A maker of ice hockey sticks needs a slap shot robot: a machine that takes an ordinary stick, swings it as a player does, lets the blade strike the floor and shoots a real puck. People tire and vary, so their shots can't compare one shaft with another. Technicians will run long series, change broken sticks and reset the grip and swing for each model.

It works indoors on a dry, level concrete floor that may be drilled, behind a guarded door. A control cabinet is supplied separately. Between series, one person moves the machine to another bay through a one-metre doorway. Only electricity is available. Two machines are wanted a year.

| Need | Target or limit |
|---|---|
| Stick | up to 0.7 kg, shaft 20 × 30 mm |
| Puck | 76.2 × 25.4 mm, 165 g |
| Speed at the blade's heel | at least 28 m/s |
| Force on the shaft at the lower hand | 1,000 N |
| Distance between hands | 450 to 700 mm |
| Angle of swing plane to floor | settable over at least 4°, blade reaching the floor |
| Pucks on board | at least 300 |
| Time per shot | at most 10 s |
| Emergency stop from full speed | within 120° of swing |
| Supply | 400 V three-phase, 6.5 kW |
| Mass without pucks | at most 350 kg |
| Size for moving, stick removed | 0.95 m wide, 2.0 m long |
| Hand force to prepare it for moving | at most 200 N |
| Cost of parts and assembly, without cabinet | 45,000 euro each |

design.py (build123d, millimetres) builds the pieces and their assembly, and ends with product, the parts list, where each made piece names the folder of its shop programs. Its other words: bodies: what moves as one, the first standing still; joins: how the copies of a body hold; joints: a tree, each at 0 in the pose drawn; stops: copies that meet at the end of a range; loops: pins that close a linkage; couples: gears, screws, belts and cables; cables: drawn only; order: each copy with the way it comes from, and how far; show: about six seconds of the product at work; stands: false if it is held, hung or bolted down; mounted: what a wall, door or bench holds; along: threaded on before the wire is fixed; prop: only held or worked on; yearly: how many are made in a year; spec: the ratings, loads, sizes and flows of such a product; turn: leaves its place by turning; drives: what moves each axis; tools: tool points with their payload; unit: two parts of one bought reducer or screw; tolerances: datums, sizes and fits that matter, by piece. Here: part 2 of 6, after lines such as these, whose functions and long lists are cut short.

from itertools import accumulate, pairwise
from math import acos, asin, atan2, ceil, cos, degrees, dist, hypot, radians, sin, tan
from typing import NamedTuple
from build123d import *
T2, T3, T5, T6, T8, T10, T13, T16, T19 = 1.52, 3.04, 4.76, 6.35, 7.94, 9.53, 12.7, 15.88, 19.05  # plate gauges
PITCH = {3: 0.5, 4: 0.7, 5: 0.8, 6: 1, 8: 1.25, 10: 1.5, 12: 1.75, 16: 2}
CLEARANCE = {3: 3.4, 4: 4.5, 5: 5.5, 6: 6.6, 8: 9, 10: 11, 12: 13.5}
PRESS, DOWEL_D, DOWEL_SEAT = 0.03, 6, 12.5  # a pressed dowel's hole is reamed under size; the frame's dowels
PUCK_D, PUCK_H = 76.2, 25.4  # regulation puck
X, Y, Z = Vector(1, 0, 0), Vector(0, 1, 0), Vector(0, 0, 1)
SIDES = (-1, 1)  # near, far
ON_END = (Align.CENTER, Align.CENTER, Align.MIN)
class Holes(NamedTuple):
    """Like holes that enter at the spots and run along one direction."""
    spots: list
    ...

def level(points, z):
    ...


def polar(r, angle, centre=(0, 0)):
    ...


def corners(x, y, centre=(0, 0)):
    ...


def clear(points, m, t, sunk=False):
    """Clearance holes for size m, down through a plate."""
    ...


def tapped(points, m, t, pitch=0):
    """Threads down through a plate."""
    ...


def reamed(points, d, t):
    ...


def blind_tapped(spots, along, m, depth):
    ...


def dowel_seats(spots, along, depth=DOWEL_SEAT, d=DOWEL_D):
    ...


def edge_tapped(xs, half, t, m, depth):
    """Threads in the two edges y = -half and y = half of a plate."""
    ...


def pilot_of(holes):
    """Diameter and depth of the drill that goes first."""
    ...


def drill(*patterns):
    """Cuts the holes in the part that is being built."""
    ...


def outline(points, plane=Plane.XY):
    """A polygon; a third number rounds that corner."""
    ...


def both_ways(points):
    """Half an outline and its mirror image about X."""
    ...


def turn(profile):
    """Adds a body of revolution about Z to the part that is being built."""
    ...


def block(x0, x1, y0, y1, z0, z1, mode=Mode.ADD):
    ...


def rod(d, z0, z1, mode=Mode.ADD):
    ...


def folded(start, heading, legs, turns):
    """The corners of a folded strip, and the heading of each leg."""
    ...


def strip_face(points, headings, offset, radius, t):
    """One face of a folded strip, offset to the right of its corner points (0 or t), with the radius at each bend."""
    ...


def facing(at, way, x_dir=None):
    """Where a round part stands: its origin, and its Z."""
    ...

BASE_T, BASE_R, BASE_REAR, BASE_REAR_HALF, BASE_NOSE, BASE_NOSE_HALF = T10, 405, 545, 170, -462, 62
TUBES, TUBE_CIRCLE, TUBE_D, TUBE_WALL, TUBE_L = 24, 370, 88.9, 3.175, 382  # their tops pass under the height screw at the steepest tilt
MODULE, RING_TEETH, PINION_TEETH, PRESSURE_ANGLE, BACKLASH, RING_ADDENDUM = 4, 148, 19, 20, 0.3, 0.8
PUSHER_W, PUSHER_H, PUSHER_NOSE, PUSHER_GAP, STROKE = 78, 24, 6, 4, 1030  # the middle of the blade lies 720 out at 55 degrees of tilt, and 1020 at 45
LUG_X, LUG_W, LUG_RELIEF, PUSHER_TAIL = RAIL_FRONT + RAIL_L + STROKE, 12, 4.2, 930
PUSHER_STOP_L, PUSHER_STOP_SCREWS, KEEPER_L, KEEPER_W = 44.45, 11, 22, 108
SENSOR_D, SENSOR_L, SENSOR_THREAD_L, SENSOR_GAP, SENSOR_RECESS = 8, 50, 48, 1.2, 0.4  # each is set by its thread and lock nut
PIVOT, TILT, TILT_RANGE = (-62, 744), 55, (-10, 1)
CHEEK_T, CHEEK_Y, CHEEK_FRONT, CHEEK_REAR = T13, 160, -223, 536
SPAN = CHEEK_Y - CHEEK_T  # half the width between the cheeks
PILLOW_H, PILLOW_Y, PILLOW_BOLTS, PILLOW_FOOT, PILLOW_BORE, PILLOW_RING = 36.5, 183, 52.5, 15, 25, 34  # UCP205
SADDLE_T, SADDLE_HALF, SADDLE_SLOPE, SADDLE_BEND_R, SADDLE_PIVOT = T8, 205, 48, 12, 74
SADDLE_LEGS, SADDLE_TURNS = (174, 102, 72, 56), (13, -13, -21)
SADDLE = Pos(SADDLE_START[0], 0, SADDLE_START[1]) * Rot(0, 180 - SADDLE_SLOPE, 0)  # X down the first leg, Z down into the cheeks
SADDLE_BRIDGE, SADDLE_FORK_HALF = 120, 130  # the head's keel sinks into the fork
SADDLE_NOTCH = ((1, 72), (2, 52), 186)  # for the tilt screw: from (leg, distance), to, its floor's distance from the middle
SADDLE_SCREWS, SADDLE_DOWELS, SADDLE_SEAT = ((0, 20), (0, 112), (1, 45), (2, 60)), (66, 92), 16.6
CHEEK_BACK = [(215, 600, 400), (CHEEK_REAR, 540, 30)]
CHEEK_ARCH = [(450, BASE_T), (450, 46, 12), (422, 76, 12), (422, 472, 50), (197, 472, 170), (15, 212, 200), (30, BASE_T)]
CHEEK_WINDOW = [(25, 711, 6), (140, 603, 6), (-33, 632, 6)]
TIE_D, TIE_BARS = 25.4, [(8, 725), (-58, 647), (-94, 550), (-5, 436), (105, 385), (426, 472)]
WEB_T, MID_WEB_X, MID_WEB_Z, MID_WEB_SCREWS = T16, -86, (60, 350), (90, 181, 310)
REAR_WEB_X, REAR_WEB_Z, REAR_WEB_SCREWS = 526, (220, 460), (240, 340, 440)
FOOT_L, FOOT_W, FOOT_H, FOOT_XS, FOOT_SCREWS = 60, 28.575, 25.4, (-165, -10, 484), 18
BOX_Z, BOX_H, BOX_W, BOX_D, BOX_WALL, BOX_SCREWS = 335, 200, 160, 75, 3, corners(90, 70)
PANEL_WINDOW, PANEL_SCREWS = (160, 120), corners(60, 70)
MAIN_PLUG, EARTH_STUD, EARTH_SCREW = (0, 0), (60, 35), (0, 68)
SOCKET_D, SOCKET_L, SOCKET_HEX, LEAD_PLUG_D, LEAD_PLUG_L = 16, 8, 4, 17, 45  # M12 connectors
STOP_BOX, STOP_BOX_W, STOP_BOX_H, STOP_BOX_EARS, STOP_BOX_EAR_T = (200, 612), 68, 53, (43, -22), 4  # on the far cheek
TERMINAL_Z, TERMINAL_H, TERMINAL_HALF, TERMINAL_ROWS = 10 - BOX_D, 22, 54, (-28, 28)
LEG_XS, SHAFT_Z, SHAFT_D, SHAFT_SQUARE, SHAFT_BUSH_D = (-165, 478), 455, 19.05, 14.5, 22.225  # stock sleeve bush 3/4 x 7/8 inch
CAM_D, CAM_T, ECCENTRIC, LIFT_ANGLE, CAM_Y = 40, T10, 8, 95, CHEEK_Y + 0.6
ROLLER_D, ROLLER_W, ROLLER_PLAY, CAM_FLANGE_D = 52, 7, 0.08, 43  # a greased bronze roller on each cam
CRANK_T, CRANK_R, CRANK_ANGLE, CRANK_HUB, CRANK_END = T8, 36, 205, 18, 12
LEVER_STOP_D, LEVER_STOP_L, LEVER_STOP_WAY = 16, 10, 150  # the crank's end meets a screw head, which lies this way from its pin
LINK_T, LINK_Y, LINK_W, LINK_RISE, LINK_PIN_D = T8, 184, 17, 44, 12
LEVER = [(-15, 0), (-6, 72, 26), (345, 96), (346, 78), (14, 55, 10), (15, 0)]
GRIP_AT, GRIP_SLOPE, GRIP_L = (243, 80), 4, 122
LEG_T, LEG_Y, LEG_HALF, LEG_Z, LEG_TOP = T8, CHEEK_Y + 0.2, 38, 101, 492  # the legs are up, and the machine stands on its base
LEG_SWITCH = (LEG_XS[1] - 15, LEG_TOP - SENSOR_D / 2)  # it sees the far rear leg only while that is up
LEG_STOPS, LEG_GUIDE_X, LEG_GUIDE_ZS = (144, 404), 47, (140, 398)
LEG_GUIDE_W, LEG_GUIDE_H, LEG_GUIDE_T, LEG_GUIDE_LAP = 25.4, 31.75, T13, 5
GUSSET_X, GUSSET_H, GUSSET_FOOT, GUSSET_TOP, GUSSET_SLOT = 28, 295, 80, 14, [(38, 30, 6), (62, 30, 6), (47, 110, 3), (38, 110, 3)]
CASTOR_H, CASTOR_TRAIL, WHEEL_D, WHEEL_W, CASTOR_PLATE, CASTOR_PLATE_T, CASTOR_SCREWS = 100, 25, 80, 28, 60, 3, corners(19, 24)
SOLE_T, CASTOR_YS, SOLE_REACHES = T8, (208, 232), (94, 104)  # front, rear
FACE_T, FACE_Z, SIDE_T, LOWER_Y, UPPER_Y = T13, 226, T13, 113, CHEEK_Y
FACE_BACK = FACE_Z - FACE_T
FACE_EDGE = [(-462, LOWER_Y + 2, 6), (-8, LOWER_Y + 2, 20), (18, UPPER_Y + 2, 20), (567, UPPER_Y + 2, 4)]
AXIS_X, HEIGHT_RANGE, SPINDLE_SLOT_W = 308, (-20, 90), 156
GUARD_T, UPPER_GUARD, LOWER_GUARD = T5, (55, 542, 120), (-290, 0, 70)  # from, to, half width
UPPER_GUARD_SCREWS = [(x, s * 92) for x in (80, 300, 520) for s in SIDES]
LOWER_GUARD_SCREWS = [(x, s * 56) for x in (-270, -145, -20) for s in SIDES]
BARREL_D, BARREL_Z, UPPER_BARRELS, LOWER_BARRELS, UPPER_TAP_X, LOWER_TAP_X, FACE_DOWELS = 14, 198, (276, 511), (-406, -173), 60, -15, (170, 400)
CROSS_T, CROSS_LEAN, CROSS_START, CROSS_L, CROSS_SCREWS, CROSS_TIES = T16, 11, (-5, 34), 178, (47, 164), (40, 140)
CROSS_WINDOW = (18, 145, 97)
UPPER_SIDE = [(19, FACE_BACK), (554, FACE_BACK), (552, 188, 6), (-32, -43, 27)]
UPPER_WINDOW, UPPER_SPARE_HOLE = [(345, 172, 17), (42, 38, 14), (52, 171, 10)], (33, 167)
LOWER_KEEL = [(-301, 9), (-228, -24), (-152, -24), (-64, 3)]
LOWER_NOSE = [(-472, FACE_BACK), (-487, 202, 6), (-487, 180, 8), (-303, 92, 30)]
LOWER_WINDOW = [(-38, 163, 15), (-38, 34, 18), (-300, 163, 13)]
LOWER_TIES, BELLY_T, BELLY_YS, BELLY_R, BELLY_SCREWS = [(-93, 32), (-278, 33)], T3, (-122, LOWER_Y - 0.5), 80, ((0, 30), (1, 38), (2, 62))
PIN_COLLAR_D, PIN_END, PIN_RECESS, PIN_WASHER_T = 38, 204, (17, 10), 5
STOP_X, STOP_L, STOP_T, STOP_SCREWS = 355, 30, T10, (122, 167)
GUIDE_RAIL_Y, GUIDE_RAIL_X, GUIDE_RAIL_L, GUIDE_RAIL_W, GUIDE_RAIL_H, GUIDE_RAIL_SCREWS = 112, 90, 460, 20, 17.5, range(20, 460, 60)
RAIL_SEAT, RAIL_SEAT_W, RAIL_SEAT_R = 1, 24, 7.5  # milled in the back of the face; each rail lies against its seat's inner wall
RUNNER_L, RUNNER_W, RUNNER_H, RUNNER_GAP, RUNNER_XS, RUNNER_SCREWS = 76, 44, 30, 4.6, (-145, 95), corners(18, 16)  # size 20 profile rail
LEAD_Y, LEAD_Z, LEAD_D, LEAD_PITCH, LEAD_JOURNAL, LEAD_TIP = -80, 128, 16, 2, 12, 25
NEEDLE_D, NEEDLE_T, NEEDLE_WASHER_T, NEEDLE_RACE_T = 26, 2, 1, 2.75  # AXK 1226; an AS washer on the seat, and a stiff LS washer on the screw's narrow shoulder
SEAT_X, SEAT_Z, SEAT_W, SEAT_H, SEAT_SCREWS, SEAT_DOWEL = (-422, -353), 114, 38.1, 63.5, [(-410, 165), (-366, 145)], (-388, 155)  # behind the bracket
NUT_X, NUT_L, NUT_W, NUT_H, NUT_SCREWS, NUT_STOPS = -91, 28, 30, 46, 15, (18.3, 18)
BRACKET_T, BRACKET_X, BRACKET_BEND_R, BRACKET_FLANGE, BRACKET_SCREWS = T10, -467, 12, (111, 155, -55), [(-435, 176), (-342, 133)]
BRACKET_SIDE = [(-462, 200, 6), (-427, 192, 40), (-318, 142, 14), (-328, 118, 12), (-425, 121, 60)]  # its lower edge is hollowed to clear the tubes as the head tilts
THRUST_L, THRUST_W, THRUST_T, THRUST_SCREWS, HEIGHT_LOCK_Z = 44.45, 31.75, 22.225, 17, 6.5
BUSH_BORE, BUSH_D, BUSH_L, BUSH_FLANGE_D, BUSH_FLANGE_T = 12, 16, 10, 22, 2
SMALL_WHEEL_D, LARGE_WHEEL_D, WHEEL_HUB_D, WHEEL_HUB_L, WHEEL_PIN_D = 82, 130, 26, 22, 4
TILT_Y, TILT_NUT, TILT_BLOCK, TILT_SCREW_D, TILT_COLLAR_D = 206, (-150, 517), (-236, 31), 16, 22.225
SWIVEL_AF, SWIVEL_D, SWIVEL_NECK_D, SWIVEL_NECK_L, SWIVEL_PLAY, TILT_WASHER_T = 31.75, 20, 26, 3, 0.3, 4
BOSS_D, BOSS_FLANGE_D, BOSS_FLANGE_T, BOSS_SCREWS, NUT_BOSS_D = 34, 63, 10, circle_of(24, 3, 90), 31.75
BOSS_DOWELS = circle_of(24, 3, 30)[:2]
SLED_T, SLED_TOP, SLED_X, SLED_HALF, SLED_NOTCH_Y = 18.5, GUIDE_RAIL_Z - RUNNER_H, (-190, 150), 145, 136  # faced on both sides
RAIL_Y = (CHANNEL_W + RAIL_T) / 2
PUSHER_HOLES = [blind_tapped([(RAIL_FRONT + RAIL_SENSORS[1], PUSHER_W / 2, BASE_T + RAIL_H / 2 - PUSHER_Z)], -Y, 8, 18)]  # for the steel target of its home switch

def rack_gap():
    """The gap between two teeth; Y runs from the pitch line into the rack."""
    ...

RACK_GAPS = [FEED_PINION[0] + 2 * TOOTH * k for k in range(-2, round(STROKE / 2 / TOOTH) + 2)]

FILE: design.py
def pusher_outline():
    half, hollow = PUSHER_W / 2, PUCK_D / 2 + PUSHER_GAP - TUBE_CIRCLE
    with BuildSketch() as sketch:
        add(outline([(hollow - PUSHER_NOSE, -half, 6), (PUSHER_TAIL, -half, 4), (PUSHER_TAIL, half + LUG_W, 4), (LUG_X, half + LUG_W, 2), (LUG_X, half), (hollow - PUSHER_NOSE, half, 6)]))
        with Locations((hollow - PUCK_D / 2 - 2, 0)):
            Circle(PUCK_D / 2 + 2, mode=Mode.SUBTRACT)
        with Locations((LUG_X - LUG_RELIEF, half)):  # the cutter's corner lies clear of the rail
            Circle(LUG_RELIEF, mode=Mode.SUBTRACT)
    return sketch.sketch


def make_pusher():
    """Its hollow nose centres the puck, its back carries the stack and its near edge is a rack. Its wider tail runs between the tail rails, and meets both stops."""
    with BuildPart() as part:
        with BuildSketch():
            add(pusher_outline())
            with Locations(*[(x, MODULE - PUSHER_W / 2) for x in RACK_GAPS]):
                add(rack_gap(), mode=Mode.SUBTRACT)
        extrude(amount=PUSHER_H)
        drill(*PUSHER_HOLES)
    return part.part


KEEPER_HOLES = [clear([(0, s * RAIL_Y) for s in SIDES], 5, T3)]


def make_keeper():
    """It holds the pusher's tail down when most of the pusher is out."""
    with BuildPart() as part:
        with BuildSketch():
            RectangleRounded(KEEPER_L, KEEPER_W, 4)
        extrude(amount=T3)
        drill(*KEEPER_HOLES)
    return part.part


# ================================================================ pedestal
def on_strip(points, headings, leg, distance, below=0):
    return polar(below, headings[leg] - 90, polar(distance, headings[leg], points[leg]))


SADDLE_OWN = folded((0, 0), 0, SADDLE_LEGS, SADDLE_TURNS)  # top face, in the saddle's own X and Z


def from_saddle(point):
    at = (SADDLE * Pos(point[0], 0, point[1])).position
    return (at.X, at.Z, *point[2:])


def across_strip(strip, spots, ys, m, t, side):
    """Clearance holes square to the legs of a strip that is folded about Y; they enter from the left (side 1) or the right (-1)."""
    below = t * (side < 0)
    return [Holes([(x, y, z) for x, z in [on_strip(*strip, leg, distance, below)] for y in ys], Vector(sin(radians(strip[1][leg])), 0, -cos(radians(strip[1][leg]))) * side, CLEARANCE[m], t)
            for leg, distance in spots]


def saddle_face(offset):
    """The saddle's faces; its top face looks to its own -Z."""
    points, headings = folded((0, 0), 0, SADDLE_LEGS, [-t for t in SADDLE_TURNS])
    return [(p[0], -p[1], *p[2:]) for p in strip_face(points, headings, offset, SADDLE_BEND_R, SADDLE_T)]


def on_saddle(leg, distance, depth=0):
    return on_strip(*SADDLE_OWN, leg, distance, -depth)


def into_saddle(leg):
    return Vector(-sin(radians(SADDLE_OWN[1][leg])), 0, cos(radians(SADDLE_OWN[1][leg])))


SADDLE_HOLES = [Holes([(x, s * (SPAN + CHEEK_T / 2), z) for s in SIDES], into_saddle(leg), CLEARANCE[6], SADDLE_T) for leg, distance in SADDLE_SCREWS for x, z in [on_saddle(leg, distance)]]
SADDLE_DOWEL_HOLES = Holes([(x, s * (SPAN + CHEEK_T / 2), 0) for x in SADDLE_DOWELS for s in SIDES], Z, DOWEL_D, SADDLE_T, reamed=True)
PILLOW_HOLES = Holes(level(corners(PILLOW_BOLTS, PILLOW_Y, (SADDLE_PIVOT, 0)), 0), Z, CLEARANCE[10], SADDLE_T)


def saddle_cut(start, end, y0, y1):
    """Clears the saddle between two places along it, square to the plate."""
    section = [on_saddle(*start, -30), on_saddle(*end, -30), on_saddle(*end, 40), on_saddle(*start, 40)]
    extrude(outline(section, Plane.XZ.offset(-y0)), amount=y1 - y0, dir=Y, mode=Mode.SUBTRACT)


def make_saddle():
    with BuildPart() as part:
        extrude(outline(saddle_face(0) + saddle_face(SADDLE_T)[::-1], Plane.XZ), amount=SADDLE_HALF, both=True)
        saddle_cut((0, SADDLE_BRIDGE), (3, SADDLE_LEGS[3] + 1), -SADDLE_FORK_HALF, SADDLE_FORK_HALF)
        saddle_cut(*SADDLE_NOTCH[:2], -SADDLE_HALF, -SADDLE_NOTCH[2])
        drill(PILLOW_HOLES, SADDLE_DOWEL_HOLES, *SADDLE_HOLES)
    return part.part


CHEEK_SCREWS = TIE_BARS + [(MID_WEB_X, z) for z in MID_WEB_SCREWS] + [(REAR_WEB_X, z) for z in REAR_WEB_SCREWS]
STOP_BOX_SCREWS = [(s * STOP_BOX_EARS[0], STOP_BOX_EARS[1]) for s in SIDES]
LEG_GUIDES = [(x + s * LEG_GUIDE_X, z) for x in LEG_XS for s in SIDES for z in LEG_GUIDE_ZS]
LEG_STOP_SCREWS = [(x, z) for x in LEG_XS for z in LEG_STOPS]
CRANK_PIN = polar(CRANK_R, CRANK_ANGLE)
LEVER_STOP = polar(CRANK_END + LEVER_STOP_D / 2, LEVER_STOP_WAY, (LEG_XS[1] + CRANK_PIN[0], SHAFT_Z + CRANK_PIN[1]))
CHEEK_SEATS = dowel_seats([(*from_saddle(on_saddle(0, x, SADDLE_T)), CHEEK_T / 2) for x in SADDLE_DOWELS], Vector(*polar(1, SADDLE_SLOPE - 90)), SADDLE_SEAT)
CHEEK_HOLES = [
    CHEEK_SEATS,
    tapped([LEVER_STOP], 10, CHEEK_T),
    clear(CHEEK_SCREWS, 8, CHEEK_T),
    tapped([LEG_SWITCH], SENSOR_D, CHEEK_T, pitch=1),
    blind_tapped([(STOP_BOX[0] + x, STOP_BOX[1] + z, 0) for x, z in STOP_BOX_SCREWS], Z, 5, 7.5),
    tapped(LEG_GUIDES + LEG_STOP_SCREWS, 8, CHEEK_T),
    reamed([(x, SHAFT_Z) for x in LEG_XS], SHAFT_BUSH_D, CHEEK_T),
    reamed([TILT_NUT], SWIVEL_D, CHEEK_T),
    *[blind_tapped([(*from_saddle(on_saddle(leg, distance, SADDLE_T)), CHEEK_T / 2)], Vector(*polar(1, SADDLE_SLOPE - 90 + SADDLE_OWN[1][leg])), 6, 14) for leg, distance in SADDLE_SCREWS],
]


def make_cheek():
    *seat, toe = [from_saddle(p) for p in saddle_face(SADDLE_T)]
    front = toe[1] + (CHEEK_FRONT - toe[0]) * tan(radians(SADDLE_SLOPE + sum(SADDLE_TURNS)))
    with BuildPart() as part:
        with BuildSketch():
            add(outline([(CHEEK_FRONT, BASE_T), (CHEEK_FRONT, front), *seat[::-1], *CHEEK_BACK, (CHEEK_REAR, BASE_T), *CHEEK_ARCH]))
            add(outline(CHEEK_WINDOW), mode=Mode.SUBTRACT)
        extrude(amount=CHEEK_T)
        drill(*CHEEK_HOLES)
    return part.part


def tie_holes(half):
    return [blind_tapped([(0, 0, s * half)], -s * Z, 8, 20) for s in SIDES]


def make_tie_bar(half=SPAN):
    with BuildPart() as part:
        rod(TIE_D, -half, half)
        drill(*tie_holes(half))
    return part.part


def make_head_tie_bar():
    return make_tie_bar(LOWER_Y - SIDE_T)


MID_WEB_HOLES = edge_tapped(MID_WEB_SCREWS, SPAN, WEB_T, 8, 20)
BOX_FIXINGS = clear([(BOX_Z + x, y) for x, y in BOX_SCREWS], 5, WEB_T, sunk=True)
REAR_WEB_HOLES = [*edge_tapped(REAR_WEB_SCREWS, SPAN, WEB_T, 8, 20), BOX_FIXINGS, tapped([(BOX_Z + x, y) for x, y in PANEL_SCREWS], 5, WEB_T),
                  blind_tapped([(BOX_Z + EARTH_SCREW[0], EARTH_SCREW[1], 0)], Z, 5, 10)]


def make_mid_web():
    """X is the height."""
    low, high = MID_WEB_Z
    with BuildPart() as part:
        with BuildSketch():
            with Locations(((low + high) / 2, 0)):
                Rectangle(high - low, 2 * SPAN)
                RectangleRounded(high - low - 110, 2 * SPAN - 130, 30, mode=Mode.SUBTRACT)
        extrude(amount=WEB_T)
        drill(*MID_WEB_HOLES)
    return part.part


def make_rear_web():
    low, high = REAR_WEB_Z
    with BuildPart() as part:
        with BuildSketch():
            with Locations(((low + high) / 2, 0)):
                Rectangle(high - low, 2 * SPAN)
            with Locations((BOX_Z, 0)):
                RectangleRounded(*PANEL_WINDOW, 10, mode=Mode.SUBTRACT)
        extrude(amount=WEB_T)
        drill(*REAR_WEB_HOLES)
    return part.part


FOOT_HOLES = [clear([(s * FOOT_SCREWS, 0) for s in SIDES], 8, FOOT_H)]


def make_foot_block():
    """Welded to the inside of a cheek."""
    with BuildPart() as part:
        Box(FOOT_L, FOOT_W, FOOT_H, align=ON_END)
        drill(*FOOT_HOLES)
    return part.part


MAIN_PLUG_SCREWS, MAIN_PLUG_CUTOUT, MAIN_PLUG_DEPTH = corners(16, 41.5), (35, 65), 18  # heavy-duty connector, size 10 B
PANEL_HOLES = [clear(PANEL_SCREWS, 5, T3), clear([(MAIN_PLUG[0] + x, MAIN_PLUG[1] + y) for x, y in MAIN_PLUG_SCREWS], 4, T3), clear([EARTH_STUD], 5, T3)]


def make_connector_panel():
    """X is the height, Z the outside."""
    with BuildPart() as part:
        with BuildSketch():
            RectangleRounded(BOX_H, BOX_W, 8)
            with Locations(MAIN_PLUG):
                RectangleRounded(*MAIN_PLUG_CUTOUT, 2, mode=Mode.SUBTRACT)
        extrude(amount=T3)
        drill(*PANEL_HOLES)
    return part.part


BOX_HOLES = blind_tapped(level(BOX_SCREWS, 0), -Z, 5, 14)
TERMINAL_HOLES = blind_tapped([(s * 62, 0, TERMINAL_Z) for s in SIDES], -Z, 4, 6)
BOX_SOCKETS = [(y, TERMINAL_Z + 10) for y in range(-52, 53, 26)] + [(y, TERMINAL_Z + 42) for y in range(-39, 40, 26)]
BOX_SOCKET_HOLES = Holes([(-BOX_H / 2, y, z) for y, z in BOX_SOCKETS], X, SOCKET_D, BOX_WALL, pitch=1.5)


def make_junction_box():
    with BuildPart() as part:
        with BuildSketch():
            RectangleRounded(BOX_H, BOX_W, 8)
        extrude(amount=-BOX_D)
        with BuildSketch():
            Rectangle(BOX_H - 2 * BOX_WALL, BOX_W - 2 * BOX_WALL)
            with Locations(*BOX_SCREWS):
                Rectangle(16, 16, mode=Mode.SUBTRACT)
        extrude(amount=BOX_WALL - BOX_D, mode=Mode.SUBTRACT)
        block(-70, 70, -12, 12, -BOX_D, TERMINAL_Z)
        drill(BOX_HOLES, BOX_SOCKET_HOLES, TERMINAL_HOLES._replace(blind=False))
    return part.part


TERMINAL_FEET = clear([(x, y) for x, y, _ in TERMINAL_HOLES.spots], 4, 3)


def make_terminal_strip():
    with BuildPart() as part:
        block(-69, 69, -11, 11, 0, 3)
        block(-TERMINAL_HALF, TERMINAL_HALF, -TERMINAL_HALF, TERMINAL_HALF, 3, TERMINAL_H - 8)
        with Locations(*[(0, y) for y in TERMINAL_ROWS]), GridLocations(6, 0, 18, 1):
            block(-2.6, 2.6, -25, 25, TERMINAL_H - 8, TERMINAL_H)
        drill(TERMINAL_FEET)
    return part.part


MAIN_PLUG_FEET = clear(MAIN_PLUG_SCREWS, 4, 4)


def make_main_socket():
    with BuildPart() as part:
        with BuildSketch():
            RectangleRounded(43, 93, 5)
        extrude(amount=4)
        block(-16.5, 16.5, -31.5, 31.5, -MAIN_PLUG_DEPTH, 0)
        block(-21.5, 21.5, -36, 36, 4, 29)
        block(-18, 18, -33, 33, 10, 29, Mode.SUBTRACT)
        block(-2, 2, 30, 33, 10, 29)
        drill(MAIN_PLUG_FEET)
    return part.part


MAIN_CABLE_EXIT = (-42, 0, 58)


def make_main_plug():
    """The hood of the cabinet's lead, with its gland underneath."""
    with BuildPart() as part:
        block(-17.8, 17.8, -32.8, 29.8, 10, 29)
        extrude(outline([(-21.5, 29), (21.5, 29), (21.5, 80, 12), (-21.5, 80, 4)], Plane.XZ), amount=36, both=True)
        with Locations(facing(MAIN_CABLE_EXIT, X)):
            rod(24, 0, 22)
    return part.part


STOP_BOX_HOLES = clear(STOP_BOX_SCREWS, 5, STOP_BOX_EAR_T)
STOP_CABLE_EXIT = (STOP_BOX_W / 2 + 18, 8, 22)


def make_stop_box():
    """X to the front, Y up; its back lies on z = 0."""
    with BuildPart() as part:
        with BuildSketch():
            RectangleRounded(STOP_BOX_W, STOP_BOX_W, 6)
        extrude(amount=STOP_BOX_H)
        with BuildSketch():
            with Locations((0, STOP_BOX_EARS[1])):
                SlotCenterToCenter(2 * STOP_BOX_EARS[0], 14)
        extrude(amount=STOP_BOX_EAR_T)
        with Locations(facing(STOP_CABLE_EXIT, -X)):
            rod(17, 0, 19)
        drill(STOP_BOX_HOLES)
    return part.part


def make_stop_button():
    with BuildPart() as part:
        turn([(0, 0), (15, 0), (15, 10), (10, 12), (10, 20), (20, 20), (20, 28), (14, 33), (0, 34)])
    return part.part


# ================================================================ castor lift
def square_hole():
    """Takes the square on a lift shaft's end."""
    with BuildSketch() as sketch:
        RectangleRounded(SHAFT_SQUARE + 0.3, SHAFT_SQUARE + 0.3, 1)
    return sketch.sketch


SHAFT_ENDS = (-(CAM_Y + CAM_T - 0.5), CAM_Y + CAM_T + CRANK_T - 0.5)
SHAFT_HOLES = [blind_tapped([(0, 0, z)], -s * Z, 6, 13) for s, z in zip(SIDES, SHAFT_ENDS)]


def make_lift_shaft():
    with BuildPart() as part:
        rod(SHAFT_D, *SHAFT_ENDS)
        with PolarLocations(SHAFT_SQUARE / 2, 4):
            block(0, SHAFT_D, -SHAFT_D, SHAFT_D, SHAFT_ENDS[0], -CAM_Y, Mode.SUBTRACT)
            block(0, SHAFT_D, -SHAFT_D, SHAFT_D, CAM_Y, SHAFT_ENDS[1], Mode.SUBTRACT)
        drill(*SHAFT_HOLES)
    return part.part


CAM_CENTRE, CAM_LIFTED = polar(ECCENTRIC, 180), polar(ECCENTRIC, 180 + LIFT_ANGLE)  # lifted, it is five degrees past dead centre, against the window's wall
CAM = [(0, 0), ((CAM_D - ROLLER_PLAY) / 2, 0, 0.5), ((CAM_D - ROLLER_PLAY) / 2, ROLLER_W), (CAM_FLANGE_D / 2, ROLLER_W), (CAM_FLANGE_D / 2, CAM_T), (0, CAM_T)]
CAM_ROLLER = [(CAM_D / 2, 0, 0.5), (ROLLER_D / 2, 0, 0.3), (ROLLER_D / 2, ROLLER_W, 0.3), (CAM_D / 2, ROLLER_W, 0.5)]


def make_cam():
    """An eccentric; the origin is the middle of its roller."""
    with BuildPart() as part:
        turn(CAM)
        extrude(Pos(ECCENTRIC, 0) * square_hole(), amount=CAM_T, mode=Mode.SUBTRACT)
    return part.part


def make_cam_roller():
    """It turns on its cam, between the cam's flange and the cheek."""
    with BuildPart() as part:
        turn(CAM_ROLLER)
    return part.part


CRANK_HOLES = [reamed([CRANK_PIN], LINK_PIN_D, CRANK_T)]


def crank_outline():
    with BuildSketch() as sketch:
        Circle(CRANK_HUB)
        SlotCenterPoint((CRANK_PIN[0] / 2, CRANK_PIN[1] / 2), CRANK_PIN, 2 * CRANK_END)
    return sketch.sketch


def make_crank():
    with BuildPart() as part:
        with BuildSketch():
            add(crank_outline())
            add(square_hole(), mode=Mode.SUBTRACT)
        extrude(amount=CRANK_T)
        drill(*CRANK_HOLES)
    return part.part


def make_lift_lever():
    with BuildPart() as part:
        with BuildSketch():
            add(crank_outline())
            add(outline(LEVER))
            add(square_hole(), mode=Mode.SUBTRACT)
        extrude(amount=CRANK_T)
        drill(*CRANK_HOLES)
    return part.part


GRIP = Pos(*GRIP_AT, CRANK_T / 2) * Rot(0, 0, GRIP_SLOPE)


def make_lever_grip():
    with BuildPart() as part:
        with BuildSketch():
            add(outline([(0, -14), (GRIP_L + 6, -20, 4), (GRIP_L - 6, 15, 6), (0, 14)]))
            with Locations(*[(x, -36 - x / 22) for x in (32, 56, 80, 104)]):
                Circle(24, mode=Mode.SUBTRACT)
        extrude(amount=8, both=True)
        add(GRIP.inverse() * extrude(outline(LEVER), amount=CRANK_T, dir=Z, mode=Mode.PRIVATE), mode=Mode.SUBTRACT)
    return part.part


LINK_L = LEG_XS[1] - LEG_XS[0]
LINK_HOLES = [clear([(0, 0), (LINK_L, 0)], 12, LINK_T)._replace(d=LINK_PIN_D + 0.3)]


def make_lift_link():
    """Its ends are bent down, so that it passes over the tubes."""
    top, under = LINK_RISE + LINK_W / 2, LINK_RISE - LINK_W / 2
    with BuildPart() as part:
        with BuildSketch():
            add(outline([(-10, 3), (10, top, 18), (LINK_L - 22, top, 18), (LINK_L + 9, 5), (LINK_L - 9, -5), (LINK_L - 34, under, 10), (24, under, 10), (10, -3)]))
            with Locations((0, 0), (LINK_L, 0)):
                Circle(CRANK_END)
        extrude(amount=LINK_T)
        drill(*LINK_HOLES)
    return part.part


LINK_REACH, LINK_SPACER_L = LINK_Y + LINK_T + 0.5 - CAM_Y - CAM_T, 5.5
LINK_PIN = [(0, 0), (LINK_PIN_D / 2 + 0.03, 0, 0.5), (LINK_PIN_D / 2 + 0.03, LINK_REACH), (7.9, LINK_REACH), (7.9, LINK_REACH + 3, 0.5), (0, LINK_REACH + 3)]


def make_link_pin():
    with BuildPart() as part:
        turn(LINK_PIN)
    return part.part


LEG_FOOT_Z = LEG_Z + SOLE_T


def make_leg_plate():
    """X across the leg, Y its height; the cam's roller runs in the window at its top."""
    r = ROLLER_D / 2
    with BuildPart() as part:
        with BuildSketch():
            add(outline([(-LEG_HALF, LEG_FOOT_Z), (LEG_HALF, LEG_FOOT_Z), (LEG_HALF, LEG_TOP, 12), (-LEG_HALF, LEG_TOP, 12)]))
            left, right, low, high = CAM_CENTRE[0] - r - 0.5, CAM_LIFTED[0] + r, SHAFT_Z - r, SHAFT_Z + r + 0.5
            add(outline([(left, low, 20), (right, low, 20), (right, high, 20), (left, high, 20)]), mode=Mode.SUBTRACT)
            with Locations(*[(0, z + ECCENTRIC / 2) for z in LEG_STOPS]):
                SlotCenterToCenter(ECCENTRIC + 1, 14, rotation=90, mode=Mode.SUBTRACT)
        extrude(amount=LEG_T)
    return part.part


def make_gusset():
    with BuildPart() as part:
        with BuildSketch():
            add(outline([(0, 0), (GUSSET_FOOT, 0), (GUSSET_FOOT, 25, 40), (GUSSET_TOP, GUSSET_H, 6), (0, GUSSET_H)]))
            add(outline(GUSSET_SLOT), mode=Mode.SUBTRACT)
        extrude(amount=T6)
    return part.part


FRONT_SOLE_HOLES, REAR_SOLE_HOLES = ([tapped([(x, y + LEG_Y - castor) for x, y in CASTOR_SCREWS], 6, SOLE_T)] for castor in CASTOR_YS)


def make_sole(reach, holes):
    with BuildPart() as part:
        extrude(outline([(-LEG_HALF, 0), (-LEG_HALF, -reach, 10), (LEG_HALF, -reach, 10), (LEG_HALF, 0)]), amount=SOLE_T, dir=Z)
        drill(*holes)
    return part.part


def make_front_sole():
    return make_sole(SOLE_REACHES[0], FRONT_SOLE_HOLES)


def make_rear_sole():
    """It reaches out far enough for its castor to swivel past the cheek."""
    return make_sole(SOLE_REACHES[1], REAR_SOLE_HOLES)


LEG_GUIDE_EDGE = LEG_HALF - LEG_GUIDE_LAP - LEG_GUIDE_X  # the inner edge, from the screw
LEG_GUIDE_STEP = (LEG_GUIDE_EDGE + LEG_GUIDE_LAP + 0.4, LEG_T + 0.9)
LEG_GUIDE_HOLES = [clear([(0, 0)], 8, LEG_GUIDE_T)]


def make_leg_guide():
    with BuildPart() as part:
        block(LEG_GUIDE_EDGE, LEG_GUIDE_EDGE + LEG_GUIDE_W, -LEG_GUIDE_H / 2, LEG_GUIDE_H / 2, 0, LEG_GUIDE_T)
        block(LEG_GUIDE_EDGE, LEG_GUIDE_STEP[0], -LEG_GUIDE_H / 2, LEG_GUIDE_H / 2, 0, LEG_GUIDE_STEP[1], Mode.SUBTRACT)
        drill(*LEG_GUIDE_HOLES)
    return part.part


CASTOR_HOLES = Holes(level(CASTOR_SCREWS, -CASTOR_PLATE_T), Z, CLEARANCE[6], CASTOR_PLATE_T)
AXLE = (CASTOR_TRAIL, WHEEL_D / 2 - CASTOR_H)


def make_castor_plate():
    with BuildPart() as part:
        with BuildSketch():
            RectangleRounded(CASTOR_PLATE, CASTOR_PLATE, 6)
        extrude(amount=-CASTOR_PLATE_T)
        turn([(0, -CASTOR_PLATE_T), (24, -CASTOR_PLATE_T), (24, -9), (6, -9), (6, -16.1), (10, -16.1), (10, -18), (0, -18)])
        drill(CASTOR_HOLES)
    return part.part


def make_castor_fork():
    with BuildPart() as part:
        rod(48, -13, -9.05)
        extrude(outline([(-20, -13), (AXLE[0] + 11, -13, 6), (AXLE[0] + 12, AXLE[1] - 12, 10), (AXLE[0] - 10, AXLE[1] - 12, 10), (-4, -30, 20), (-20, -20)], Plane.XZ), amount=WHEEL_W / 2 + 4, both=True)
        block(-30, 60, -WHEEL_W / 2 - 1, WHEEL_W / 2 + 1, -CASTOR_H, -16, Mode.SUBTRACT)
        rod(12.1, -16, 0, Mode.SUBTRACT)
        with Locations(facing((AXLE[0], 0, AXLE[1]), Y)):
            Cylinder(5, WHEEL_W + 20)
        for s in SIDES:  # the axle's head and nut
            with BuildSketch(Plane((AXLE[0], s * (WHEEL_W / 2 + 4), AXLE[1]), z_dir=s * Y)):
                RegularPolygon(7, 6, major_radius=False)
            extrude(amount=5)
        with Locations(facing((AXLE[0] - 7, 0, -27), Y)):
            Cylinder(3.5, WHEEL_W + 8, mode=Mode.SUBTRACT)
    return part.part


def make_locked_castor():
    """Plate and fork with the direction lock's pin set between them."""
    with BuildPart() as part:
        add([make_castor_plate(), make_castor_fork()])
        with Locations((-16, 0)):
            rod(6, -15, -6)
    return part.part


def make_castor_wheel():
    r, half = WHEEL_D / 2, WHEEL_W / 2
    with BuildPart() as part:
        turn([(5.05, -half - 0.8), (10, -half - 0.8), (12, 4 - half), (r - 14, 4 - half), (r - 12, -half), (r, -half, 4), (r, half, 4), (r - 12, half), (r - 14, half - 4), (12, half - 4), (10, half + 0.8), (5.05, half + 0.8)])
    return part.part


# ================================================================ head
PILLOW_FEET = clear([(s * PILLOW_BOLTS, 0) for s in SIDES], 10, PILLOW_FOOT)


def make_pillow_block():
    with BuildPart() as part:
        with BuildSketch():
            RectangleRounded(140, 38, 12)
        extrude(amount=PILLOW_FOOT)
        with BuildSketch(Plane.XZ):
            Polygon((-41, PILLOW_FOOT), (41, PILLOW_FOOT), (34, PILLOW_H), (-34, PILLOW_H), align=None)
            with Locations((0, PILLOW_H)):
                Circle(35)
        extrude(amount=13, both=True)
        with Locations(facing((0, 0, PILLOW_H), Y)):
            Cylinder(26, 26, mode=Mode.SUBTRACT)
            Cylinder(26, 18)
            Cylinder(PILLOW_RING / 2 + 0.05, 40, mode=Mode.SUBTRACT)
            Cylinder(21.05, 10.1, mode=Mode.SUBTRACT)
        with Locations(facing((0, 0, PILLOW_H), Vector(1, 0, 1))):
            rod(6, 34, 43)
        with BuildSketch():
            with Locations(*[spot[:2] for spot in PILLOW_FEET.spots]):
                SlotOverall(19, 13)
        extrude(amount=PILLOW_FOOT, mode=Mode.SUBTRACT)
    return part.part


INSERT_Z = (-15, 21)
INSERT_SCREWS = [Holes([(*polar(PILLOW_RING / 2, a), INSERT_Z[1] - 4)], -Vector(*polar(1, a)), 6, 5, pitch=PITCH[6]) for a in (-60, 60)]


def make_pillow_insert():
    r = PILLOW_RING / 2
    with BuildPart() as part:
        turn([(PILLOW_BORE / 2, INSERT_Z[0]), (r, INSERT_Z[0]), (r, -5), (21, -5), (21, 5), (r, 5), (r, INSERT_Z[1]), (PILLOW_BORE / 2, INSERT_Z[1])])
        drill(*INSERT_SCREWS)
    return part.part


PIN_L, PIN_SHOULDER = PIN_END - SPAN, PILLOW_Y + INSERT_Z[0] - SPAN
PIVOT_PIN = [(0, 0.5), (PILLOW_BORE / 2 - 0.015, 0.5, 0.8), (PILLOW_BORE / 2 - 0.015, SIDE_T), (PIN_COLLAR_D / 2, SIDE_T, 0.5), (PIN_COLLAR_D / 2, PIN_SHOULDER, 0.5), (PILLOW_BORE / 2 - 0.01, PIN_SHOULDER),
             (PILLOW_BORE / 2 - 0.01, PIN_L, 1), (0, PIN_L)]
PIVOT_PIN_HOLES = [blind_tapped([(0, 0, 0.5)], Z, 12, 23), Holes([(0, 0, PIN_L)], -Z, *PIN_RECESS, blind=True)]


def make_pivot_pin():
    """A screw from inside draws its collar against the side plate, so that the collar takes the bending."""
    with BuildPart() as part:
        turn(PIVOT_PIN)
        drill(*PIVOT_PIN_HOLES)
    return part.part


def spindle_slot():
    low, high = HEIGHT_RANGE
    with BuildSketch() as sketch:
        with Locations((AXIS_X + (low + high) / 2, 0)):
            SlotCenterToCenter(high - low, SPINDLE_SLOT_W)
    return sketch.sketch


UPPER_MID, LOWER_MID = UPPER_Y - SIDE_T / 2, LOWER_Y - SIDE_T / 2
FACE_HOLES = [
    clear([(x, s * y) for xs, y in ((UPPER_BARRELS, UPPER_MID), (LOWER_BARRELS, LOWER_MID)) for x in xs for s in SIDES], 8, FACE_T),
    clear([(x, s * y) for x, y in ((UPPER_TAP_X, UPPER_MID), (LOWER_TAP_X, LOWER_MID)) for s in SIDES], 6, FACE_T),
    tapped([(GUIDE_RAIL_X + x, s * GUIDE_RAIL_Y) for x in GUIDE_RAIL_SCREWS for s in SIDES] + UPPER_GUARD_SCREWS + LOWER_GUARD_SCREWS, 5, FACE_T),
    reamed([(x, s * UPPER_MID) for x in FACE_DOWELS for s in SIDES], DOWEL_D, FACE_T),
]


def rail_seats():
    with BuildSketch() as sketch:
        with Locations(*[(GUIDE_RAIL_X + GUIDE_RAIL_L / 2, s * (GUIDE_RAIL_Y + (RAIL_SEAT_W - GUIDE_RAIL_W) / 2)) for s in SIDES]):
            RectangleRounded(GUIDE_RAIL_L + 2 * RAIL_SEAT_R + 1, RAIL_SEAT_W, RAIL_SEAT_R)
    return sketch.sketch


def make_face_plate():
    with BuildPart() as part:
        with BuildSketch():
            add(outline(both_ways(FACE_EDGE)))
            add(spindle_slot(), mode=Mode.SUBTRACT)
        extrude(amount=FACE_T)
        extrude(rail_seats(), amount=RAIL_SEAT, mode=Mode.SUBTRACT)
        drill(*FACE_HOLES)
    return part.part


UPPER_GUARD_HOLES, LOWER_GUARD_HOLES = [clear(UPPER_GUARD_SCREWS, 5, GUARD_T)], [clear(LOWER_GUARD_SCREWS, 5, GUARD_T)]


def make_upper_guard():
    low, high, half = UPPER_GUARD
    with BuildPart() as part:
        with BuildSketch():
            add(outline(both_ways([(low, half, 12), (high, half, 12)])))
            add(spindle_slot(), mode=Mode.SUBTRACT)
        extrude(amount=GUARD_T)
        drill(*UPPER_GUARD_HOLES)
    return part.part


def make_lower_guard():
    low, high, half = LOWER_GUARD
    with BuildPart() as part:
        extrude(outline(both_ways([(low, half, 12), (high, half, 12)])), amount=GUARD_T, dir=Z)
        drill(*LOWER_GUARD_HOLES)
    return part.part


def on_cross(distance, below=0):
    """A point on the cross plate's middle plane, or below it, in the head's X and Z."""
    return polar(below, 180 - CROSS_LEAN, polar(distance, 90 - CROSS_LEAN, CROSS_START))


def face_joints(barrels, tap_x):
    """Barrel nuts and a thread in a side plate, for the screws of the face."""
    return [Holes(level([(x, BARREL_Z) for x in barrels], SIDE_T), -Z, BARREL_D, SIDE_T, reamed=True),
            Holes([(x, FACE_BACK, SIDE_T / 2) for x in barrels], -Y, 8.5, 25, blind=True), blind_tapped([(tap_x, FACE_BACK, SIDE_T / 2)], -Y, 6, 15)]


UPPER_SIDE_SCREWS = [on_cross(distance) for distance in CROSS_SCREWS] + [(STOP_X, z) for z in STOP_SCREWS]
UPPER_SIDE_SEATS = dowel_seats([(x, FACE_BACK, SIDE_T / 2) for x in FACE_DOWELS], -Y)
UPPER_SIDE_HOLES = [*face_joints(UPPER_BARRELS, UPPER_TAP_X), UPPER_SIDE_SEATS, clear(UPPER_SIDE_SCREWS, 8, SIDE_T), reamed([(0, 0)], PILLOW_BORE, SIDE_T), clear([UPPER_SPARE_HOLE], 6, SIDE_T)]


def make_upper_side():
    with BuildPart() as part:
        with BuildSketch():
            add(outline(UPPER_SIDE))
            add(outline(UPPER_WINDOW), mode=Mode.SUBTRACT)
        extrude(amount=SIDE_T)
        drill(*UPPER_SIDE_HOLES)
    return part.part


KEEL = (LOWER_KEEL, [degrees(atan2(b[1] - a[1], b[0] - a[0])) for a, b in zip(LOWER_KEEL, LOWER_KEEL[1:])])
SEAT_FIXINGS = clear(SEAT_SCREWS, 8, SIDE_T, sunk=True)
BOSS_SCREWS_AT, BOSS_DOWELS_AT = ([(TILT_BLOCK[0] + x, TILT_BLOCK[1] + y) for x, y in spots] for spots in (BOSS_SCREWS, BOSS_DOWELS))
LOWER_SIDE_HOLES = [
    *face_joints(LOWER_BARRELS, LOWER_TAP_X),
    clear(LOWER_TIES, 8, SIDE_T),
    tapped(BRACKET_SCREWS, 8, SIDE_T),
    SEAT_FIXINGS,
    reamed([SEAT_DOWEL], 10, SIDE_T),
    reamed(BOSS_DOWELS_AT, DOWEL_D - PRESS, SIDE_T),
    tapped(BOSS_SCREWS_AT, 6, SIDE_T),
    Holes([(*TILT_BLOCK, SIDE_T)], -Z, SWIVEL_D + 0.5, SIDE_T),
    blind_tapped([(*on_cross(distance, CROSS_T / 2), SIDE_T / 2) for distance in CROSS_TIES], Vector(*polar(1, 180 - CROSS_LEAN)), 6, 17),
    *[blind_tapped([(*on_strip(*KEEL, leg, distance), SIDE_T / 2)], Vector(*polar(1, KEEL[1][leg] + 90)), 5, 11) for leg, distance in BELLY_SCREWS],
]

def make_lower_side():
    heel = on_cross(14, CROSS_T / 2)
    top = (heel[0] + (FACE_BACK - heel[1]) * tan(radians(CROSS_LEAN)), FACE_BACK)
    with BuildPart() as part:
        with BuildSketch():
            add(outline([top, *LOWER_NOSE, *strip_face(*KEEL, 0, BELLY_R, BELLY_T), (-46, 28, 20), (-24, heel[1], 10), heel]))
            add(outline(LOWER_WINDOW), mode=Mode.SUBTRACT)
        extrude(amount=SIDE_T)
        drill(*LOWER_SIDE_HOLES)
    return part.part


BELLY_HOLES = across_strip(KEEL, BELLY_SCREWS, (-LOWER_MID, LOWER_MID), 5, BELLY_T, -1)


def make_belly_plate():
    """Its far edge stops short of the quadrant."""
    near, far = BELLY_YS
    with BuildPart() as part:
        extrude(outline(strip_face(*KEEL, 0, BELLY_R, BELLY_T) + strip_face(*KEEL, BELLY_T, BELLY_R, BELLY_T)[::-1], Plane.XZ.offset(-near)), amount=far - near, dir=Y)
        drill(*BELLY_HOLES)
    return part.part


CROSS_TIE_HOLES = Holes([(x, s * LOWER_MID, 0) for x in CROSS_TIES for s in SIDES], Z, CLEARANCE[6], CROSS_T)
CROSS_HOLES = [*edge_tapped(CROSS_SCREWS, SPAN, CROSS_T, 8, 20), CROSS_TIE_HOLES]


def make_cross_plate():
    low, high, half = CROSS_WINDOW
    with BuildPart() as part:
        with BuildSketch():
            Rectangle(CROSS_L, 2 * SPAN, align=(Align.MIN, Align.CENTER))
            add(outline(both_ways([(low, half, 10), (high, half, 10)])), mode=Mode.SUBTRACT)
        extrude(amount=CROSS_T)
        drill(*CROSS_HOLES)
    return part.part


TRAVEL_STOP_HOLES = [tapped([(0, z) for z in STOP_SCREWS], 8, STOP_T)]


def make_travel_stop():
    with BuildPart() as part:
        with BuildSketch():
            with Locations((0, (STOP_SCREWS[0] + SLED_TOP) / 2 - 6)):
                RectangleRounded(STOP_L, SLED_TOP - STOP_SCREWS[0] + 12, 3)
        extrude(amount=STOP_T)
        drill(*TRAVEL_STOP_HOLES)
    return part.part


GUIDE_RAIL_HOLES = Holes([(x, 0, 8.5 - GUIDE_RAIL_H) for x in GUIDE_RAIL_SCREWS], Z, 6, GUIDE_RAIL_H - 8.5)
RUNNER_HOLES = blind_tapped(level(RUNNER_SCREWS, -RUNNER_H), Z, 5, 8)


def guide_rail_section(play=0.0):
    half = GUIDE_RAIL_W / 2 + play
    waist = [(half, 0), (half, -5), (half - 2, -7), (half - 2, -10), (half, -12), (half, -GUIDE_RAIL_H - play)]
    return outline([*waist, *[(-y, z) for y, z in reversed(waist)]], Plane.YZ)


def make_guide_rail():
    with BuildPart() as part:
        extrude(guide_rail_section(), amount=GUIDE_RAIL_L, dir=X)
        drill(GUIDE_RAIL_HOLES, GUIDE_RAIL_HOLES._replace(along=-Z, d=9.5))
    return part.part


def make_runner():
    with BuildPart() as part:
        block(-RUNNER_L / 2, RUNNER_L / 2, -RUNNER_W / 2, RUNNER_W / 2, -RUNNER_H, -RUNNER_GAP)
        extrude(guide_rail_section(0.04), amount=RUNNER_L, both=True, mode=Mode.SUBTRACT)
        drill(RUNNER_HOLES)
    return part.part


# ---------------------------------------------------------------- height screw
THRUST_X = BRACKET_X - BRACKET_T
LEAD_SHOULDER = SEAT_X[1] + NEEDLE_WASHER_T + NEEDLE_T + NEEDLE_RACE_T
SMALL_WHEEL_X = THRUST_X - THRUST_T - BUSH_FLANGE_T - 0.2
THRUST_AT = [(LEAD_Y + s * THRUST_SCREWS, LEAD_Z) for s in SIDES]
BRACKET_HOLES = [Holes([(x, -LOWER_Y - BRACKET_T, z) for x, z in BRACKET_SCREWS], Y, CLEARANCE[8], BRACKET_T),
                 Holes([(BRACKET_X, y, z) for y, z in THRUST_AT], -X, CLEARANCE[5], BRACKET_T), Holes([(BRACKET_X, LEAD_Y, LEAD_Z)], -X, BUSH_D, BRACKET_T)]
BRACKET_BEND_X = BRACKET_X + BRACKET_BEND_R


def bracket_side():
    low, high, _ = BRACKET_FLANGE
    return outline([(BRACKET_BEND_X, low), (BRACKET_BEND_X, high), (BRACKET_BEND_X + 8, high + 6), (BRACKET_BEND_X + 8, BRACKET_SIDE[0][1] - 2, 6), *BRACKET_SIDE[1:], (BRACKET_BEND_X + 10, low)])


def make_screw_bracket():
    """It only steadies the handwheel's end of the screw."""
    low, high, tip = BRACKET_FLANGE
    inner, outer = -LOWER_Y, -LOWER_Y - BRACKET_T
    with BuildPart() as part:
        extrude(Pos(0, inner, 0) * Rot(90, 0, 0) * bracket_side(), amount=BRACKET_T, dir=-Y)
        flange = [(BRACKET_BEND_X + 10, inner), (BRACKET_X, inner, BRACKET_BEND_R), (BRACKET_X, tip), (THRUST_X, tip), (THRUST_X, outer, BRACKET_BEND_R + BRACKET_T), (BRACKET_BEND_X + 10, outer)]
        extrude(outline(flange, Plane.XY.offset(low)), amount=high - low, dir=Z)
        drill(*BRACKET_HOLES)
    return part.part


THRUST_HOLES = [reamed([(0, 0)], BUSH_D, THRUST_T), tapped([(s * THRUST_SCREWS, 0) for s in SIDES], 5, THRUST_T),
                Holes([(0, -THRUST_W / 2, HEIGHT_LOCK_Z)], Y, 6, (THRUST_W - BUSH_D) / 2 + 1, pitch=PITCH[6])]


def make_thrust_block():
    with BuildPart() as part:
        Box(THRUST_L, THRUST_W, THRUST_T, align=ON_END)
        drill(*THRUST_HOLES)
    return part.part


SEAT_Y = SIDE_T - LOWER_Y
SEAT_HOLES = [Holes([(SEAT_X[0], LEAD_Y, LEAD_Z)], X, LEAD_JOURNAL + 1, SEAT_X[1] - SEAT_X[0]), Holes([(SEAT_X[0], LEAD_Y, LEAD_Z)], X, BUSH_D, BUSH_L + 1, blind=True, reamed=True),
              blind_tapped([(x, SEAT_Y, z) for x, z in SEAT_SCREWS], Y, 8, 20), dowel_seats([(SEAT_DOWEL[0], SEAT_Y, SEAT_DOWEL[1])], Y, d=10)]


def make_thrust_seat():
    """The carriage's weight and the swing's pull press the screw's needle bearing on its upper end."""
    with BuildPart() as part:
        block(*SEAT_X, SEAT_Y, SEAT_Y + SEAT_W, SEAT_Z, SEAT_Z + SEAT_H)
        drill(*SEAT_HOLES, SEAT_HOLES[1]._replace(depth=pilot_of(SEAT_HOLES[1])[1], blind=False))  # the bush's seat is reamed down to the drill's cone
    return part.part


def wheel_pin_hole(z, d, under=0):
    return Holes([(d / 2, 0, z)], -X, WHEEL_PIN_D - under, d, reamed=True)


def make_lead_screw():
    """Z runs down the slope from the handwheel's hub."""
    shoulder, tip = SMALL_WHEEL_X - LEAD_SHOULDER, SMALL_WHEEL_X - LEAD_TIP
    with BuildPart() as part:
        turn([(0, tip), (LEAD_D / 2, tip, 2), (LEAD_D / 2, shoulder), (LEAD_JOURNAL / 2 - 0.02, shoulder), (LEAD_JOURNAL / 2 - 0.02, WHEEL_HUB_L, 0.5), (0, WHEEL_HUB_L)])
        drill(wheel_pin_hole(6, LEAD_JOURNAL, PRESS))
    return part.part


NUT_HOLES = blind_tapped([(0, NUT_W / 2, s * NUT_SCREWS) for s in SIDES], -Y, 8, 17)


def make_lead_nut():
    with BuildPart() as part:
        Box(NUT_L, NUT_W, NUT_H)
        Cylinder(LEAD_D / 2 + 0.05, NUT_L, rotation=(0, 90, 0), mode=Mode.SUBTRACT)
        drill(NUT_HOLES)
    return part.part


def wheel_handle(r, z, d, length):
    with Locations(facing((0, r, z), Z)):
        rod(0.6 * d, -4, 6)
        rod(d, 6, length)


def make_small_handwheel():
    r = SMALL_WHEEL_D / 2
    with BuildPart() as part:
        turn([(0, 0), (WHEEL_HUB_D / 2, 0), (WHEEL_HUB_D / 2, 11), (r, 17, 2), (r, 34, 2), (r - 8, 34), (r - 11, WHEEL_HUB_L), (0, WHEEL_HUB_L)])
        wheel_handle(r - 11, 26, 15, 56)
        rod(LEAD_JOURNAL, 0, WHEEL_HUB_L, Mode.SUBTRACT)
        drill(wheel_pin_hole(6, WHEEL_HUB_D))
    return part.part


def make_large_handwheel():
    r = LARGE_WHEEL_D / 2 - 8
    with BuildPart() as part:
        rod(WHEEL_HUB_D, 0, WHEEL_HUB_L)
        with BuildSketch(Plane.XZ):
            with Locations((r, WHEEL_HUB_L)):
                RectangleRounded(16, 16, 6)
        revolve(axis=Axis.Z)
        block(-8, 8, -r, r, WHEEL_HUB_L - 5, WHEEL_HUB_L + 1)
        wheel_handle(r, WHEEL_HUB_L + 6, 18, 56)
        rod(LEAD_JOURNAL, 0, WHEEL_HUB_L + 2, Mode.SUBTRACT)
        drill(wheel_pin_hole(6, WHEEL_HUB_D))
    return part.part


# ---------------------------------------------------------------- tilt screw
def tilt_block_at(tilt):
    return polar(hypot(*TILT_BLOCK), tilt + degrees(atan2(TILT_BLOCK[1], TILT_BLOCK[0])), PIVOT)


def tilt_reach(change):
    """From the swivel block to the nut."""
    return dist(tilt_block_at(TILT + change), TILT_NUT)


TILT_WAY = Vector(tilt_block_at(TILT)[0] - TILT_NUT[0], 0, tilt_block_at(TILT)[1] - TILT_NUT[1]).normalized()
TILT_SCREW = facing((tilt_block_at(TILT)[0], -TILT_Y, tilt_block_at(TILT)[1]), TILT_WAY, Y)  # origin in the block, Z towards the handwheel
TILT_THRUST = SWIVEL_AF / 2 + BUSH_FLANGE_T
TILT_STOP, TILT_TIP = SWIVEL_AF / 2 - tilt_reach(TILT_RANGE[1]), -SWIVEL_AF / 2 - tilt_reach(TILT_RANGE[0])
TILT_HUB = TILT_THRUST + 0.2
TILT_RELIEF = (6.5, 5)  # radius, length
TILT_SCREW_PROFILE = [(0, TILT_TIP), (TILT_SCREW_D / 2, TILT_TIP, 1.5), (TILT_SCREW_D / 2, TILT_STOP - TILT_RELIEF[1]), (TILT_RELIEF[0], TILT_STOP - TILT_RELIEF[1]), (TILT_RELIEF[0], TILT_STOP),
                      (TILT_COLLAR_D / 2, TILT_STOP), (TILT_COLLAR_D / 2, -TILT_THRUST), (BUSH_BORE / 2 - 0.02, -TILT_THRUST), (BUSH_BORE / 2 - 0.02, TILT_HUB + WHEEL_HUB_L, 0.5), (0, TILT_HUB + WHEEL_HUB_L)]
TILT_SCREW_HOLES = [wheel_pin_hole(TILT_HUB + 6, BUSH_BORE, PRESS), blind_tapped([(0, 0, TILT_TIP)], Z, 6, 13)]


def make_tilt_screw():
    with BuildPart() as part:
        turn(TILT_SCREW_PROFILE)
        drill(*TILT_SCREW_HOLES)
    return part.part


def swivel_shank(neck, end):
    """Z runs inward from the middle of the square head."""
    return [(0, SWIVEL_AF / 2), (SWIVEL_NECK_D / 2, SWIVEL_AF / 2), (SWIVEL_NECK_D / 2, neck), (SWIVEL_D / 2 - 0.025, neck), (SWIVEL_D / 2 - 0.025, end, 0.8), (0, end)]


BOSS_L, NUT_BOSS_L = (round(TILT_Y - y - SWIVEL_AF / 2 - SWIVEL_NECK_L) for y in (LOWER_Y, CHEEK_Y))
NUT_SHANK = (TILT_Y - CHEEK_Y - NUT_BOSS_L - SWIVEL_PLAY, TILT_Y - SPAN + SWIVEL_PLAY)
BLOCK_SHANK = (TILT_Y - LOWER_Y - BOSS_L - SWIVEL_PLAY, TILT_Y - LOWER_Y + SIDE_T + SWIVEL_PLAY)
TILT_NUT_HOLES = [blind_tapped([(0, 0, NUT_SHANK[1])], -Z, 8, 18), Holes([(SWIVEL_AF / 2, 0, 0)], -X, TILT_SCREW_D, SWIVEL_AF, pitch=PITCH[TILT_SCREW_D])]
TILT_BLOCK_HOLES = [blind_tapped([(0, 0, BLOCK_SHANK[1])], -Z, 8, 18), Holes([(SWIVEL_AF / 2, 0, 0)], -X, BUSH_D, SWIVEL_AF, reamed=True),
                    Holes([(0, 0, -SWIVEL_AF / 2)], Z, 6, (SWIVEL_AF - BUSH_D) / 2 + 1, pitch=PITCH[6])]


def make_swivel(shank_ends, holes):
    with BuildPart() as part:
        Box(SWIVEL_AF, SWIVEL_AF, SWIVEL_AF)
        turn(swivel_shank(*shank_ends))
        drill(*holes)
    return part.part


def make_tilt_nut():
    return make_swivel(NUT_SHANK, TILT_NUT_HOLES)


def make_tilt_block():
    return make_swivel(BLOCK_SHANK, TILT_BLOCK_HOLES)


TILT_BOSS = [(SWIVEL_D / 2, 0, 0.5), (BOSS_FLANGE_D / 2, 0, 0.5), (BOSS_FLANGE_D / 2, BOSS_FLANGE_T, 0.5), (BOSS_D / 2, BOSS_FLANGE_T), (BOSS_D / 2, BOSS_L, 1), (SWIVEL_D / 2, BOSS_L, 0.5)]
TILT_BOSS_HOLES = [clear(BOSS_SCREWS, 6, BOSS_FLANGE_T), reamed(BOSS_DOWELS, DOWEL_D, BOSS_FLANGE_T)]


def make_tilt_boss():
    with BuildPart() as part:
        turn(TILT_BOSS)
        drill(*TILT_BOSS_HOLES)
    return part.part


NUT_BOSS_HOLES = [reamed([(0, 0)], SWIVEL_D, NUT_BOSS_L)]


def make_nut_boss():
    """Welded on the near cheek, it carries the tilt nut's shank right up to the screw."""
    with BuildPart() as part:
        rod(NUT_BOSS_D, 0, NUT_BOSS_L)
        drill(*NUT_BOSS_HOLES)
    return part.part
